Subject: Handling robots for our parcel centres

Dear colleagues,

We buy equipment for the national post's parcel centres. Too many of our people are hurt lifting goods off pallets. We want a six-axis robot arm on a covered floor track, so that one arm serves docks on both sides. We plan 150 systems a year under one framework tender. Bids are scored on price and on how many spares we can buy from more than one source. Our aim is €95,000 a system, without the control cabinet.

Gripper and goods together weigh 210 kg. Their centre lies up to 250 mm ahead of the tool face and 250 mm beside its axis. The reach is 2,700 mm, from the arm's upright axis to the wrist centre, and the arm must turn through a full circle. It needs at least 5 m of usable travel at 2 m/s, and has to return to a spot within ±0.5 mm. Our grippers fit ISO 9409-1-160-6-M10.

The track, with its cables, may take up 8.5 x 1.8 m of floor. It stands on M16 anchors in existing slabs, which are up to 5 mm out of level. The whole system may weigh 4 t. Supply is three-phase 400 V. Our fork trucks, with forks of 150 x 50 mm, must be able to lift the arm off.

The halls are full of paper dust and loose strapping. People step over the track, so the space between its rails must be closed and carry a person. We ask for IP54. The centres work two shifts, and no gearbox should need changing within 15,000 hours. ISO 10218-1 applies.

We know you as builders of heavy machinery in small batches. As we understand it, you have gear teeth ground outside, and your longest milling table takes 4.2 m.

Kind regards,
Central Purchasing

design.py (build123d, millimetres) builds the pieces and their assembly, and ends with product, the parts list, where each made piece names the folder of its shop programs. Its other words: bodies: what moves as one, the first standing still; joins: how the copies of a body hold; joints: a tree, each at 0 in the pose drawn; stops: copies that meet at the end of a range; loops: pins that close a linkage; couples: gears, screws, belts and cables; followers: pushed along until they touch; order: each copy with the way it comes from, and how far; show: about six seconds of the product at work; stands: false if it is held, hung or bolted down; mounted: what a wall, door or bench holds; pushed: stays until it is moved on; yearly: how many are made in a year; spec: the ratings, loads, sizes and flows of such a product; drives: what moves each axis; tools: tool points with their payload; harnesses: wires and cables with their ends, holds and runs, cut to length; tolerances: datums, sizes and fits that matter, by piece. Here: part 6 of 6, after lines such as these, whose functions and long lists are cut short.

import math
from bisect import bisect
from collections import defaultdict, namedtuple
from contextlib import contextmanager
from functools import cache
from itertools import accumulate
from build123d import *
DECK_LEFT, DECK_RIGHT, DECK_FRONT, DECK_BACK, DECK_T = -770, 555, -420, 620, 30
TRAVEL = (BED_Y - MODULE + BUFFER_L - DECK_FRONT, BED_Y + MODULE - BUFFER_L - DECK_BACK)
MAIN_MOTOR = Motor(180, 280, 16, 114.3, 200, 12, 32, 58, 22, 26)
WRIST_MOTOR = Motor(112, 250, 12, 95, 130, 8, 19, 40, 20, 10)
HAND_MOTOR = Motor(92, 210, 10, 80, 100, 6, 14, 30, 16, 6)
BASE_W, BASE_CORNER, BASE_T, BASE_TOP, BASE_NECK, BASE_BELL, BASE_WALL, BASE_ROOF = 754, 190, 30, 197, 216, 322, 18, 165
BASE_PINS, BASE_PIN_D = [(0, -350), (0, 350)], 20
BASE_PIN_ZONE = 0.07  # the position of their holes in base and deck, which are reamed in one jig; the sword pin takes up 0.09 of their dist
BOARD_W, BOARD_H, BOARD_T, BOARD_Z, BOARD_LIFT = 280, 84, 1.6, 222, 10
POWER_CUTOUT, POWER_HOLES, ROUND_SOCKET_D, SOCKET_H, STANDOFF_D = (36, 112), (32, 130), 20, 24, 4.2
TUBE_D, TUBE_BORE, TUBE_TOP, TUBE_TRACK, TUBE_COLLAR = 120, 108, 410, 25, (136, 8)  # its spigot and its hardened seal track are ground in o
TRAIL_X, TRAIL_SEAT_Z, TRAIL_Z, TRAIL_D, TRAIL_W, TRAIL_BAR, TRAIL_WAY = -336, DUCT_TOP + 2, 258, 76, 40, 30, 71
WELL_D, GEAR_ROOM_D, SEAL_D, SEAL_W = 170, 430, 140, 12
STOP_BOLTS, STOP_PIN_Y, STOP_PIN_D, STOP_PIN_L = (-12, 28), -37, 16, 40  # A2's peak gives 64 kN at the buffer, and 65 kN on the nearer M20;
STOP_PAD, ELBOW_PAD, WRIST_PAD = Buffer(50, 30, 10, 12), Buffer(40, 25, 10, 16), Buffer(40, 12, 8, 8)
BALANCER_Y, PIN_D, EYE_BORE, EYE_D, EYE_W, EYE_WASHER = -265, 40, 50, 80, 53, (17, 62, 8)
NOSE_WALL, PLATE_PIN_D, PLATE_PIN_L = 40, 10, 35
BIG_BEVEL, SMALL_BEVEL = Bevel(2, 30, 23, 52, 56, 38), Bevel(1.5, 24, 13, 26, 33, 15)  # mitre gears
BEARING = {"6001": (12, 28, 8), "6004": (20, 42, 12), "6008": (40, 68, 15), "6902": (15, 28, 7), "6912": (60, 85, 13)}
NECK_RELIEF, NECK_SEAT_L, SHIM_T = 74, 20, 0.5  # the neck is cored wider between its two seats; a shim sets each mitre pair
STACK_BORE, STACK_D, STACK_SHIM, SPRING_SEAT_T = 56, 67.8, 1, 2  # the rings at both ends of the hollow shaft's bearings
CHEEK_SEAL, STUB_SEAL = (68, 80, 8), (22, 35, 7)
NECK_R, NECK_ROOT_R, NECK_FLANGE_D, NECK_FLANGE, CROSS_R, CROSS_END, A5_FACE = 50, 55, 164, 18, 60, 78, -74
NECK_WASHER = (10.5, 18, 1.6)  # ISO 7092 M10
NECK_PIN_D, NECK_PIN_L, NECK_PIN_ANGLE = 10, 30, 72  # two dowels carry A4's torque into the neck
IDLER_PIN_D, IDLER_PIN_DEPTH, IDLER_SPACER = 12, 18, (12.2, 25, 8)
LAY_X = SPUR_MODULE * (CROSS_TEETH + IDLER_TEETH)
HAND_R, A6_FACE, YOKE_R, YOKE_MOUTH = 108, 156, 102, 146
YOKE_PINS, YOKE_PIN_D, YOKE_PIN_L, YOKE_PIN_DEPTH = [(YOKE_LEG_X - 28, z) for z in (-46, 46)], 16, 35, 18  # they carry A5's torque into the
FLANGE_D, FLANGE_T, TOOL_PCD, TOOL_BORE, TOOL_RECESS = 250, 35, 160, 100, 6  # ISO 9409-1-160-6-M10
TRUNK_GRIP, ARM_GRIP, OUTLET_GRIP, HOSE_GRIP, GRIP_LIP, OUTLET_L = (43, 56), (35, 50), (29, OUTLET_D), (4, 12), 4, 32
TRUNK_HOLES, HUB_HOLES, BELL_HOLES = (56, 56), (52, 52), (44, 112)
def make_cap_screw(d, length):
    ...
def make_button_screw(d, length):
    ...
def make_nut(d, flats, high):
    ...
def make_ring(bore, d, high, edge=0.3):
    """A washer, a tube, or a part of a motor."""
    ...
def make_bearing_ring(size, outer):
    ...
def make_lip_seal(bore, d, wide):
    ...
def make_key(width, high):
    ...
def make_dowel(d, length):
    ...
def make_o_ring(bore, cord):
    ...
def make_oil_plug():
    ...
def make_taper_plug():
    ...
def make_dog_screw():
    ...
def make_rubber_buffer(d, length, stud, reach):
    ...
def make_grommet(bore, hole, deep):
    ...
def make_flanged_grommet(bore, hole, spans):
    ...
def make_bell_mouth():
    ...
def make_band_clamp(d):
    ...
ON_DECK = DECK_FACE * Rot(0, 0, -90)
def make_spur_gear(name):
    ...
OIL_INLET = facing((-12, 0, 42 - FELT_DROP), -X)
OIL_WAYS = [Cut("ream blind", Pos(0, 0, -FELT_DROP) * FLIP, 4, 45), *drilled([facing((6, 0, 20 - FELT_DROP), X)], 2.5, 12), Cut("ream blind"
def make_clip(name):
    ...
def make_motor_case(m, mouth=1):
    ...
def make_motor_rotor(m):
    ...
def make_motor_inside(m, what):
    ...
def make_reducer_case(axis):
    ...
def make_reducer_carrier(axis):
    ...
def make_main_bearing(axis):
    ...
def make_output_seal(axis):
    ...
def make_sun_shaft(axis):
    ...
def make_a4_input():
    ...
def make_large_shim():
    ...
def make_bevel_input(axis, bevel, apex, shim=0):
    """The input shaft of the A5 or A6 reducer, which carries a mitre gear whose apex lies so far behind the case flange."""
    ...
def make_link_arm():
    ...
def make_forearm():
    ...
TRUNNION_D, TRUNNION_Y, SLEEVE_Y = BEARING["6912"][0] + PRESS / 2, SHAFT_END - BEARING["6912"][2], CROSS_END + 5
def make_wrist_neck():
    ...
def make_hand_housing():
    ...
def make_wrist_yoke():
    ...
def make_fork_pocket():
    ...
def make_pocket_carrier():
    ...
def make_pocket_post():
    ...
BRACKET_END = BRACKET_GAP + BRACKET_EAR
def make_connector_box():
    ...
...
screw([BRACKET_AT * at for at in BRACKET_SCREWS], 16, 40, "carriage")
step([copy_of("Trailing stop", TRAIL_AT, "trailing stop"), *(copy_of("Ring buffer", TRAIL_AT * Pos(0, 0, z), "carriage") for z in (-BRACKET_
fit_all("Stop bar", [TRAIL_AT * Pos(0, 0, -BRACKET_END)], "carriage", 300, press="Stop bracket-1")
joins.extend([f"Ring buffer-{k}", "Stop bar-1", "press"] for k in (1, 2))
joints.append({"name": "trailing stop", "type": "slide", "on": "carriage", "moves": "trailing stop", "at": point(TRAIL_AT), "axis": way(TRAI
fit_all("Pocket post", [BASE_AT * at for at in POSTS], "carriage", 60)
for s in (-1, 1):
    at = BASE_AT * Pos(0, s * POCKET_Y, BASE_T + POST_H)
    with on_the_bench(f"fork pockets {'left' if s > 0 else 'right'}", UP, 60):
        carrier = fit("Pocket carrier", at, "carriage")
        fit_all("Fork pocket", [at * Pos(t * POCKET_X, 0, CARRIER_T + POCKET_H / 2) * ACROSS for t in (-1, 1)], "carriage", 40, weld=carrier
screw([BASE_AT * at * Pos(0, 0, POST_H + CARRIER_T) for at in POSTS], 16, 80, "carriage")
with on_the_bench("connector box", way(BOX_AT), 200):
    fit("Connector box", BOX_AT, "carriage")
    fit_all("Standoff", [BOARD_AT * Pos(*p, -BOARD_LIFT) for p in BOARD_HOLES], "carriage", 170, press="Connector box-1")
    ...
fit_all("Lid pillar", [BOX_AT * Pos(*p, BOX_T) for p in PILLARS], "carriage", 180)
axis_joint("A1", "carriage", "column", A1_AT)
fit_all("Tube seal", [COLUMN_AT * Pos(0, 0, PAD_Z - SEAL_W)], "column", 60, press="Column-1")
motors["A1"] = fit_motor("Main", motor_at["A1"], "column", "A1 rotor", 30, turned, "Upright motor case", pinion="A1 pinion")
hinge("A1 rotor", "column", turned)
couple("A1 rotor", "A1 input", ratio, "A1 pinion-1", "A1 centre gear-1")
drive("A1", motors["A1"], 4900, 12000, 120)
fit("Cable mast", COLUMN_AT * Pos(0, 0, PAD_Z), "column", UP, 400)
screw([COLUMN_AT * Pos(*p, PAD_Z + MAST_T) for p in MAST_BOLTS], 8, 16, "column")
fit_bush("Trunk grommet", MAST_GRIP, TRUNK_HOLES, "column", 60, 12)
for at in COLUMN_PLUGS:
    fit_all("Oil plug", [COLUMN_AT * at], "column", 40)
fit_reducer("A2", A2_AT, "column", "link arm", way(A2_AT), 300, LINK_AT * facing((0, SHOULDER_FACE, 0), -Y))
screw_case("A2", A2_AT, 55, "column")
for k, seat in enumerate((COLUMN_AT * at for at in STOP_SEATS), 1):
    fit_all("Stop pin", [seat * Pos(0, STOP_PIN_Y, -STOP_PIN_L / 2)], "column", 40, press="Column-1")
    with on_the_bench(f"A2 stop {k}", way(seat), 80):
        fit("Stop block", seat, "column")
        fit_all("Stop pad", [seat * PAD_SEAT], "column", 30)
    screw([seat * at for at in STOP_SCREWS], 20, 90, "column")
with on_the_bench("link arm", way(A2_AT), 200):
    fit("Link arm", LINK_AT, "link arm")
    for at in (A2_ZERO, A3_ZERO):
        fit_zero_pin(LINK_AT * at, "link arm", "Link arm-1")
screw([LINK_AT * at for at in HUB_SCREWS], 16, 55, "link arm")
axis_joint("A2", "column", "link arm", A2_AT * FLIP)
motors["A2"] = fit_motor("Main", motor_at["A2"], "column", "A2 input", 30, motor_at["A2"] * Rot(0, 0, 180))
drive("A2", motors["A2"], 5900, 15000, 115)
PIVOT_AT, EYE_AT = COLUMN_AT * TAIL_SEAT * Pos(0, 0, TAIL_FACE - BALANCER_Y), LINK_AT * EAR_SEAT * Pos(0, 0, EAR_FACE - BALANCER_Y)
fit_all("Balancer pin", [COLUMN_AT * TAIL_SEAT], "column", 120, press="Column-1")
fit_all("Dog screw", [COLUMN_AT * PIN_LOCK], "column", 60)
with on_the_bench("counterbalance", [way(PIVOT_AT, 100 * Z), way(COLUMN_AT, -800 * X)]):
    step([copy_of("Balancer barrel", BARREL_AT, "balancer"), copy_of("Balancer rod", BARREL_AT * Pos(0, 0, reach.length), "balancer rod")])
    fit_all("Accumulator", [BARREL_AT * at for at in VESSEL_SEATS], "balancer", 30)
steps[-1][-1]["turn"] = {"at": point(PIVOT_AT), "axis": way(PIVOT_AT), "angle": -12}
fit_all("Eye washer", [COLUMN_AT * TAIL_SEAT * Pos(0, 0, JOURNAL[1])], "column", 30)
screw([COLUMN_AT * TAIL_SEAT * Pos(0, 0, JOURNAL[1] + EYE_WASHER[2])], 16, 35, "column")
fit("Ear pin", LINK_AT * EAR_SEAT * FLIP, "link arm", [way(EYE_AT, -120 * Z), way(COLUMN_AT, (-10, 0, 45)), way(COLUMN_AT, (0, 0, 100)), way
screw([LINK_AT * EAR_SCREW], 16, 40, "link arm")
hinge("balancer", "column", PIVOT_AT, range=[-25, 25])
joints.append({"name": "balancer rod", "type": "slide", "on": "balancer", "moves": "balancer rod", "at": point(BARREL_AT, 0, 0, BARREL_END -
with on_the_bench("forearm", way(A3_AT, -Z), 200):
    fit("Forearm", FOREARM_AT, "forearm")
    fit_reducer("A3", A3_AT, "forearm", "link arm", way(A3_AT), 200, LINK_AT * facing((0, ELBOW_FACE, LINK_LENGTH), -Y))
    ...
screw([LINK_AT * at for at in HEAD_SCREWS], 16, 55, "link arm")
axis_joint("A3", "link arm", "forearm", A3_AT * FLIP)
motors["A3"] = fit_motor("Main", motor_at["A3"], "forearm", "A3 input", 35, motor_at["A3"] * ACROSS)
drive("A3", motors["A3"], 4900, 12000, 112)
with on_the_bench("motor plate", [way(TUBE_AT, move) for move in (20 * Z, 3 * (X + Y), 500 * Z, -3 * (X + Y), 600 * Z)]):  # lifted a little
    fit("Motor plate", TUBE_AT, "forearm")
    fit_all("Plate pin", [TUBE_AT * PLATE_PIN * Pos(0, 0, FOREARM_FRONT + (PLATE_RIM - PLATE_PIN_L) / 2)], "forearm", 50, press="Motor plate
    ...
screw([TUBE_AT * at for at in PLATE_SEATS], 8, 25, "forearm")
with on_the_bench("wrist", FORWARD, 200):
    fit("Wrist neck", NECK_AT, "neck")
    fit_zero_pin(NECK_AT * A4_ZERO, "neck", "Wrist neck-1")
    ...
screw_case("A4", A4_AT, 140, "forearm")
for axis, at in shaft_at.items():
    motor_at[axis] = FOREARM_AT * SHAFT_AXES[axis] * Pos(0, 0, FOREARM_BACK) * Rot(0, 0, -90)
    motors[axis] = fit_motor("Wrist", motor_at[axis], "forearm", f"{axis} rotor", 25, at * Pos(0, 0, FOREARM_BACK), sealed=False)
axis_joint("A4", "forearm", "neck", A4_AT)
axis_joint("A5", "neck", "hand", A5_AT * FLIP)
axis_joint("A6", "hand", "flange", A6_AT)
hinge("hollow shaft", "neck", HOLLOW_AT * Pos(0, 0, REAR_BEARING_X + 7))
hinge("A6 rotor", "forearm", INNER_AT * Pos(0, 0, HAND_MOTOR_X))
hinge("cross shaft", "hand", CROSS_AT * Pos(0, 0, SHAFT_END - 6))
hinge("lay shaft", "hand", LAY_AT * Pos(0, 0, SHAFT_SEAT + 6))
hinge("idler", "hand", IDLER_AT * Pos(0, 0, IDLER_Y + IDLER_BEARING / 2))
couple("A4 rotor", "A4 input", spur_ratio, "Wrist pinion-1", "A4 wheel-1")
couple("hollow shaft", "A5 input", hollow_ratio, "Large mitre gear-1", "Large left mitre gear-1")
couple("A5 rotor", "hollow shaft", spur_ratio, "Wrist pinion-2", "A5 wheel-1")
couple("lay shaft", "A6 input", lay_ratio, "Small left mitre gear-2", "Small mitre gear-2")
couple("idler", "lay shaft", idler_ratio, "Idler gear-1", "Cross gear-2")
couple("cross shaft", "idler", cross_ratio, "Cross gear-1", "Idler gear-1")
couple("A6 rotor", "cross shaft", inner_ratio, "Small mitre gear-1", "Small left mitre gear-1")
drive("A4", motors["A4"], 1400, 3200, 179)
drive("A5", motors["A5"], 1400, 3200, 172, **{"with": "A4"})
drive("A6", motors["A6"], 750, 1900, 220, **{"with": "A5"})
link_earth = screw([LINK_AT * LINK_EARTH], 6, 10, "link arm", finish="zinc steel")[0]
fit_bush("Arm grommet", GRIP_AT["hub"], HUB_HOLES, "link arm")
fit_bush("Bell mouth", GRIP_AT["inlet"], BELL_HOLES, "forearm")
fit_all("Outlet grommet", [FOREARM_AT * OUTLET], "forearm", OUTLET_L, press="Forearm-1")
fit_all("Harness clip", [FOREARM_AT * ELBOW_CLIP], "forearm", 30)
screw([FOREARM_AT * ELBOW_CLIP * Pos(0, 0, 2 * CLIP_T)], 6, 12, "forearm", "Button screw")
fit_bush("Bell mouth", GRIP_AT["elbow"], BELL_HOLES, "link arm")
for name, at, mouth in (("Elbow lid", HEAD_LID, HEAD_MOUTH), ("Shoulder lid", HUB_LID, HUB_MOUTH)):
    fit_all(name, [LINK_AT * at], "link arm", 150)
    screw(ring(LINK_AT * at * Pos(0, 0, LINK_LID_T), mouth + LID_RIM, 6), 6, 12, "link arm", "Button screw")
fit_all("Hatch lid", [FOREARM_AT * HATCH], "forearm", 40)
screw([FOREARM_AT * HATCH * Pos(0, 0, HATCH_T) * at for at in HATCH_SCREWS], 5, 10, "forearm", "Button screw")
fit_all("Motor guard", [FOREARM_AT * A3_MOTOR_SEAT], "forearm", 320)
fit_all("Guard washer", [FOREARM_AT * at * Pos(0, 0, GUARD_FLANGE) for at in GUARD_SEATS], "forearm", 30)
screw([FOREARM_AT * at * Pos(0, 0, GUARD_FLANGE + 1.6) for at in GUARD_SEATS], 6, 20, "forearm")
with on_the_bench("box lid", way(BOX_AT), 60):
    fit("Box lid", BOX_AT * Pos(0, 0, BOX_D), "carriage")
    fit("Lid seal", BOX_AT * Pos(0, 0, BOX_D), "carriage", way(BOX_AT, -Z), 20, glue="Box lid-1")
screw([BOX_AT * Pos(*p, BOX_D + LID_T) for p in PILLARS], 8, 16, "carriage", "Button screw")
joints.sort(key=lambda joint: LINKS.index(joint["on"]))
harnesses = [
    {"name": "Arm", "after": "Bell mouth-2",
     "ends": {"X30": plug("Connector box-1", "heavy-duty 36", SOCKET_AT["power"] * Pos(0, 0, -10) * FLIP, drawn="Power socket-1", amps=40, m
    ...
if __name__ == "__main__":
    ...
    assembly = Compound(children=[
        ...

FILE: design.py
        places["Stop bar"][0] * make_dowel(TRAIL_BAR, 2 * BRACKET_END),  # Stop bar-1
        *[at * make_pocket_post() for at in places["Pocket post"]],  # Pocket post
        *[at * make_pocket_carrier() for at in places["Pocket carrier"]],  # Pocket carrier
        *[at * make_fork_pocket() for at in places["Fork pocket"]],  # Fork pocket
        *[at * make_cap_screw(16, 80) for at in places["Cap screw M16x80"]],  # Cap screw M16x80
        places["Connector box"][0] * make_connector_box(),  # Connector box-1
        *[at * make_ring(3, STANDOFF_D, BOARD_LIFT, 0) for at in places["Standoff"]],  # Standoff
        places["Resolver board"][0] * make_resolver_board(),  # Resolver board-1
        *[at * make_cap_screw(3, 8) for at in places["Cap screw M3x8"]],  # Cap screw M3x8
        *[at * make_flanged_grommet(*TRUNK_GRIP, TRUNK_HOLES) for at in places["Trunk grommet"]],  # Trunk grommet
        *[at * make_cap_screw(5, 16) for at in places["Cap screw M5x16"]],  # Cap screw M5x16
        *[at * make_nut(5, 8, 4.7) for at in places["Nut M5"]],  # Nut M5
        *[at * make_band_clamp(TRUNK_GRIP[1]) for at in places["Trunk band"]],  # Trunk band
        places["Arm band"][0] * make_band_clamp(ARM_GRIP[1]),  # Arm band-1
        *[at * make_band_clamp(ARM_GRIP[1]) for at in places["Bell band"]],  # Bell band
        places["Power socket"][0] * make_power_socket(),  # Power socket-1
        *[at * make_cap_screw(4, 12) for at in places["Cap screw M4x12"]],  # Cap screw M4x12
        *[at * make_nut(4, 7, 3.2) for at in places["Nut M4"]],  # Nut M4
        *[at * make_cap_screw(6, 10) for at in places["Cap screw M6x10"]],  # Cap screw M6x10
        places["Round socket"][0] * make_round_socket(),  # Round socket-1
        places["Resolver socket"][0] * make_round_socket(),  # Resolver socket-1
        *[at * make_nut(ROUND_SOCKET_D, 24, 5) for at in places["Socket nut"]],  # Socket nut
        *[at * make_lid_pillar() for at in places["Lid pillar"]],  # Lid pillar
        places["Tube seal"][0] * make_lip_seal(TUBE_D, SEAL_D, SEAL_W),  # Tube seal-1
        places["Upright motor case"][0] * make_motor_case(MAIN_MOTOR, -1),  # Upright motor case-1
        *[at * make_o_ring(112, 1.5) for at in places["O-ring 112x1.5"]],  # O-ring 112x1.5
        places["A1 pinion"][0] * make_spur_gear("A1 pinion"),  # A1 pinion-1
        places["Cable mast"][0] * make_cable_mast(),  # Cable mast-1
        *[at * make_cap_screw(8, 16) for at in places["Cap screw M8x16"]],  # Cap screw M8x16
        *[at * make_oil_plug() for at in places["Oil plug"]],  # Oil plug
        places["A2 reducer case"][0] * make_reducer_case("A2"),  # A2 reducer case-1
        places["A2 reducer carrier"][0] * make_reducer_carrier("A2"),  # A2 reducer carrier-1
        places["A2 sun shaft"][0] * make_sun_shaft("A2"),  # A2 sun shaft-1
        *[at * make_main_bearing("A2") for at in places["A2 main bearing"]],  # A2 main bearing
        places["A2 output seal"][0] * make_output_seal("A2"),  # A2 output seal-1
        places["O-ring 322x5"][0] * make_o_ring(322, 5),  # O-ring 322x5-1
        *[at * make_stop_block() for at in places["Stop block"]],  # Stop block
        *[at * make_rubber_buffer(*STOP_PAD) for at in places["Stop pad"]],  # Stop pad
        *[at * make_dowel(STOP_PIN_D, STOP_PIN_L) for at in places["Stop pin"]],  # Stop pin
        *[at * make_cap_screw(20, 90) for at in places["Cap screw M20x90"]],  # Cap screw M20x90
        places["Link arm"][0] * make_link_arm(),  # Link arm-1
        places["Balancer barrel"][0] * make_balancer_barrel(),  # Balancer barrel-1
        places["Balancer rod"][0] * make_balancer_rod(),  # Balancer rod-1
        *[at * make_accumulator() for at in places["Accumulator"]],  # Accumulator
        places["Balancer pin"][0] * make_balancer_pin(),  # Balancer pin-1
        places["Dog screw"][0] * make_dog_screw(),  # Dog screw-1
        places["Eye washer"][0] * make_ring(*EYE_WASHER),  # Eye washer-1
        places["Ear pin"][0] * make_ear_pin(),  # Ear pin-1
        places["Forearm"][0] * make_forearm(),  # Forearm-1
        places["A3 reducer case"][0] * make_reducer_case("A3"),  # A3 reducer case-1
        places["A3 reducer carrier"][0] * make_reducer_carrier("A3"),  # A3 reducer carrier-1
        places["A3 sun shaft"][0] * make_sun_shaft("A3"),  # A3 sun shaft-1
        *[at * make_main_bearing("A3") for at in places["A3 main bearing"]],  # A3 main bearing
        places["A3 output seal"][0] * make_output_seal("A3"),  # A3 output seal-1
        places["O-ring 262x5"][0] * make_o_ring(262, 5),  # O-ring 262x5-1
        *[at * make_cap_screw(12, 50) for at in places["Cap screw M12x50"]],  # Cap screw M12x50
        *[at * make_cap_screw(12, 50) for at in places["Painted screw M12x50"]],  # Painted screw M12x50
        *[at * make_cap_screw(12, 35) for at in places["Cap screw M12x35"]],  # Cap screw M12x35
        places["Cable guide"][0] * make_cable_guide(),  # Cable guide-1
        *[at * make_rubber_buffer(*ELBOW_PAD) for at in places["Elbow pad"]],  # Elbow pad
        places["Motor plate"][0] * make_motor_plate(),  # Motor plate-1
        places["Plate pin"][0] * make_dowel(PLATE_PIN_D, PLATE_PIN_L),  # Plate pin-1
        *[at * make_lip_seal(*STUB_SEAL) for at in places["Stub seal"]],  # Stub seal
        places["Hand motor case"][0] * make_motor_case(HAND_MOTOR, -1),  # Hand motor case-1
        places["Hand motor rotor"][0] * make_motor_rotor(HAND_MOTOR),  # Hand motor rotor-1
        places["Hand motor winding"][0] * make_motor_inside(HAND_MOTOR, "winding"),  # Hand motor winding-1
        places["Hand motor brake"][0] * make_motor_inside(HAND_MOTOR, "brake"),  # Hand motor brake-1
        places["Hand motor resolver"][0] * make_motor_inside(HAND_MOTOR, "resolver"),  # Hand motor resolver-1
        places["O-ring 77.5x1.5"][0] * make_o_ring(77.5, 1.5),  # O-ring 77.5x1.5-1
        *[at * make_cap_screw(6, 20) for at in places["Cap screw M6x20"]],  # Cap screw M6x20
        *[at * make_shaft("Shaft stub") for at in places["Shaft stub"]],  # Shaft stub

        *[at * make_shaft_tube() for at in places["Shaft tube"]],  # Shaft tube
        *[at * make_coupling("Shaft coupling") for at in places["Shaft coupling"]],  # Shaft coupling
        *[at * make_bearing_ring("6004", False) for at in places["Bearing 6004 inner"]],  # Bearing 6004 inner
        *[at * make_bearing_ring("6004", True) for at in places["Bearing 6004 outer"]],  # Bearing 6004 outer
        *[at * make_bearing_ring("6001", False) for at in places["Bearing 6001 inner"]],  # Bearing 6001 inner
        *[at * make_bearing_ring("6001", True) for at in places["Bearing 6001 outer"]],  # Bearing 6001 outer
        *[at * make_button_screw(5, 10) for at in places["Button screw M5x10"]],  # Button screw M5x10
        *[at * make_key(5, 5) for at in places["Key 5x5"]],  # Key 5x5
        *[at * make_spur_gear("Wrist pinion") for at in places["Wrist pinion"]],  # Wrist pinion
        *[at * make_motor_case(WRIST_MOTOR) for at in places["Wrist motor case"]],  # Wrist motor case
        *[at * make_motor_rotor(WRIST_MOTOR) for at in places["Wrist motor rotor"]],  # Wrist motor rotor
        *[at * make_motor_inside(WRIST_MOTOR, "winding") for at in places["Wrist motor winding"]],  # Wrist motor winding
        *[at * make_motor_inside(WRIST_MOTOR, "brake") for at in places["Wrist motor brake"]],  # Wrist motor brake
        *[at * make_motor_inside(WRIST_MOTOR, "resolver") for at in places["Wrist motor resolver"]],  # Wrist motor resolver
        *[at * make_cap_screw(8, 25) for at in places["Cap screw M8x25"]],  # Cap screw M8x25
        *[at * make_cap_screw(8, 25) for at in places["Painted screw M8x25"]],  # Painted screw M8x25
        places["Wrist neck"][0] * make_wrist_neck(),  # Wrist neck-1
        places["Inner shaft"][0] * make_shaft("Inner shaft"),  # Inner shaft-1
        places["Hand coupling"][0] * make_coupling("Hand coupling"),  # Hand coupling-1
        places["Hollow shaft"][0] * make_shaft("Hollow shaft"),  # Hollow shaft-1
        *[at * make_bearing_ring("6008", False) for at in places["Bearing 6008 inner"]],  # Bearing 6008 inner
        *[at * make_bearing_ring("6008", True) for at in places["Bearing 6008 outer"]],  # Bearing 6008 outer
        places["Seal sleeve"][0] * make_ring(BEARING["6912"][0], CHEEK_SEAL[0], TRUNNION_Y - SLEEVE_Y, 1),  # Seal sleeve-1
        *[at * make_dowel(NECK_PIN_D, NECK_PIN_L) for at in places["Neck pin"]],  # Neck pin
        *[at * make_ring(*NECK_WASHER) for at in places["Neck washer"]],  # Neck washer
        *[at * make_key(6, 6) for at in places["Key 6x6"]],  # Key 6x6
        places["Bearing 6902 inner"][0] * make_bearing_ring("6902", False),  # Bearing 6902 inner-1
        places["Bearing 6902 outer"][0] * make_bearing_ring("6902", True),  # Bearing 6902 outer-1
        places["Bearing shim"][0] * make_ring(STACK_BORE + 2, STACK_D, STACK_SHIM, 0),  # Bearing shim-1
        places["Wave spring"][0] * make_wave_spring(),  # Wave spring-1
        places["Spring seat"][0] * make_spring_seat(),  # Spring seat-1
        places["Nose spacer"][0] * make_ring(*NOSE_SPACER, 0),  # Nose spacer-1
        places["Large mitre gear"][0] * make_mitre_gear(BIG_BEVEL),  # Large mitre gear-1
        places["Large left mitre gear"][0] * make_mitre_gear(BIG_BEVEL, -1),  # Large left mitre gear-1
        *[at * make_mitre_gear(SMALL_BEVEL, -1) for at in places["Small left mitre gear"]],  # Small left mitre gear
        *[at * make_mitre_gear(SMALL_BEVEL) for at in places["Small mitre gear"]],  # Small mitre gear
        places["A4 reducer case"][0] * make_reducer_case("A4"),  # A4 reducer case-1
        places["A4 reducer carrier"][0] * make_reducer_carrier("A4"),  # A4 reducer carrier-1
        places["A4 input"][0] * make_a4_input(),  # A4 input-1
        *[at * make_main_bearing("A4") for at in places["A4 main bearing"]],  # A4 main bearing
        places["A4 output seal"][0] * make_output_seal("A4"),  # A4 output seal-1
        *[at * make_o_ring(196, 2.5) for at in places["O-ring 196x2.5"]],  # O-ring 196x2.5
        places["O-ring 90x2.5"][0] * make_o_ring(90, 2.5),  # O-ring 90x2.5-1
        places["A4 wheel"][0] * make_spur_gear("A4 wheel"),  # A4 wheel-1
        places["A5 wheel"][0] * make_spur_gear("A5 wheel"),  # A5 wheel-1
        places["Wrist housing"][0] * make_wrist_housing(),  # Wrist housing-1
        *[at * make_shaft("Cross shaft") for at in places["Cross shaft"]],  # Cross shaft
        places["A5 reducer case"][0] * make_reducer_case("A5"),  # A5 reducer case-1
        places["A5 reducer carrier"][0] * make_reducer_carrier("A5"),  # A5 reducer carrier-1
        places["A5 input"][0] * make_bevel_input("A5", BIG_BEVEL, -A5_FACE, SHIM_T),  # A5 input-1
        *[at * make_main_bearing("A5") for at in places["A5 main bearing"]],  # A5 main bearing
        places["A5 output seal"][0] * make_output_seal("A5"),  # A5 output seal-1
        *[at * make_cap_screw(8, 30) for at in places["Painted screw M8x30"]],  # Painted screw M8x30
        places["Hand housing"][0] * make_hand_housing(),  # Hand housing-1
        places["Bearing 6912 inner"][0] * make_bearing_ring("6912", False),  # Bearing 6912 inner-1
        places["Bearing 6912 outer"][0] * make_bearing_ring("6912", True),  # Bearing 6912 outer-1
        *[at * make_dowel(YOKE_PIN_D, YOKE_PIN_L) for at in places["Yoke pin"]],  # Yoke pin
        places["Wrist yoke"][0] * make_wrist_yoke(),  # Wrist yoke-1
        places["Yoke cap"][0] * make_yoke_cap(),  # Yoke cap-1
        places["Button screw M6x45"][0] * make_button_screw(6, 45),  # Button screw M6x45-1
        *[at * make_spur_gear("Cross gear") for at in places["Cross gear"]],  # Cross gear
        places["Idler gear"][0] * make_idler_gear(),  # Idler gear-1
        places["Idler pin"][0] * make_idler_pin(),  # Idler pin-1
        places["Idler spacer"][0] * make_ring(*IDLER_SPACER),  # Idler spacer-1
        *[at * make_bearing_retainer() for at in places["Bearing retainer"]],  # Bearing retainer
        *[at * make_button_screw(4, 10) for at in places["Button screw M4x10"]],  # Button screw M4x10
        *[at * make_ring(15.1, 21, SHIM_T, 0) for at in places["Small shim"]],  # Small shim
        places["Large shim"][0] * make_large_shim(),  # Large shim-1
        places["Cheek seal"][0] * make_lip_seal(*CHEEK_SEAL),  # Cheek seal-1
        *[at * make_taper_plug() for at in places["Taper plug"]],  # Taper plug
        *[at * make_rubber_buffer(*WRIST_PAD) for at in places["Wrist pad"]],  # Wrist pad
        places["Gear cover"][0] * make_gear_cover(),  # Gear cover-1
        *[at * make_cap_screw(5, 20) for at in places["Painted screw M5x20"]],  # Painted screw M5x20
        places["A6 reducer case"][0] * make_reducer_case("A6"),  # A6 reducer case-1
        places["A6 reducer carrier"][0] * make_reducer_carrier("A6"),  # A6 reducer carrier-1
        places["A6 input"][0] * make_bevel_input("A6", SMALL_BEVEL, A6_FACE - LAY_X),  # A6 input-1
        *[at * make_main_bearing("A6") for at in places["A6 main bearing"]],  # A6 main bearing
        places["A6 output seal"][0] * make_output_seal("A6"),  # A6 output seal-1
        places["Tool flange"][0] * make_tool_flange(),  # Tool flange-1
        places["O-ring 166x2.5"][0] * make_o_ring(166, 2.5),  # O-ring 166x2.5-1
        *[at * make_cap_screw(10, 140) for at in places["Painted screw M10x140"]],  # Painted screw M10x140
        places["Arm grommet"][0] * make_flanged_grommet(*ARM_GRIP, HUB_HOLES),  # Arm grommet-1
        *[at * make_bell_mouth() for at in places["Bell mouth"]],  # Bell mouth
        places["Outlet grommet"][0] * make_grommet(*OUTLET_GRIP, OUTLET_L),  # Outlet grommet-1
        places["Hatch lid"][0] * make_hatch_lid(),  # Hatch lid-1
        places["Harness clip"][0] * make_clip("Harness clip"),  # Harness clip-1
        places["Elbow lid"][0] * make_elbow_lid(),  # Elbow lid-1
        places["Shoulder lid"][0] * make_shoulder_lid(),  # Shoulder lid-1
        places["Motor guard"][0] * make_motor_guard(),  # Motor guard-1
        *[at * make_ring(6.4, 12, 1.6) for at in places["Guard washer"]],  # Guard washer
        places["Box lid"][0] * make_box_lid(),  # Box lid-1
        places["Lid seal"][0] * make_lid_seal(),  # Lid seal-1
        *[at * make_button_screw(8, 16) for at in places["Button screw M8x16"]],  # Button screw M8x16
    ])

product = {
    "name": "Six-axis arm, 210 kg at 2700 mm, on a covered floor track",
    "yearly": 150,
    "pieces": pieces,
    "bodies": dict(bodies),
    "joins": joins,
    "joints": joints,
    # The buffers of A1, A2, A3 and A5 stand within a degree beyond the ranges, which are the controller's; A4 and A6 turn freely.
    "stops": [{"joint": "track", "at": TRAVEL[0], "between": ["Deck-1", "End buffer-1"]}, {"joint": "track", "at": TRAVEL[1], "between": ["Deck-1", "End buffer-3"]},
              *({"joint": "trailing stop", "at": s * TRAIL_WAY, "between": ["Trailing stop-1", f"Ring buffer-{k}"]} for k, s in ((1, -1), (2, 1)))],
    "followers": [{"joint": "trailing stop", "between": ["Trailing stop-1", "Column-1"], "pushed": True}],
    "loops": [{"between": ["balancer rod", "link arm"], "at": point(EYE_AT), "axis": way(EYE_AT)}],
    "couples": couples,
    # The counterbalance (160 bar on 2099 mm2, at a lever of 224) takes up to 7500 N m off A2, which leaves its drive about 3100 of the 5900 that it is rated for.
    "drives": drives,
    "tools": [{"on": "Tool flange-1", "at": point(FLANGE_AT), "payload_kg": 210}],
    "harnesses": harnesses,
    "order": steps[0],
    "tolerances": {"Base": {"features": [{"at": [*p, BASE_T / 2], "size": "H7", "position": BASE_PIN_ZONE} for p in BASE_PINS]},
                   "Deck": {"features": [{"at": point(ON_DECK, *p, -DECK_T / 2), "size": "H7", "position": BASE_PIN_ZONE} for p in BASE_PINS]}},
    "show": [{"move": {"track": -1300, "A1": -74, "A2": 51, "A3": -16, "A5": -31, "A6": 60}, "seconds": 1.4},
             {"move": {"A2": 9, "A3": -19, "A5": 14}, "seconds": 0.8},
             {"move": {"track": 1900, "A1": 116, "A4": 90, "A6": -120}, "seconds": 2.4},
             {"move": {"A2": 54, "A3": -26, "A4": 0, "A5": -24}, "seconds": 0.9},
             {"move": {"track": 0, "A1": 0, "A2": 0, "A3": 0, "A5": 0, "A6": 0}, "seconds": 1.6}],
    "stands": False,
    "mounted": soles,
    "spec": {"grams": 3010000, "volts": 400, "mates": [["Tool flange-1", f"PCD {TOOL_PCD}"]],
             "flows": [{"of": "oil", "bar": 2, "in": point(STUD_AT * OIL_INLET, 0, 0, -2), "out": point(STUD_AT * OIL_WAYS[1].at, 0, 0, -1.5), "bore": 2}]},
}
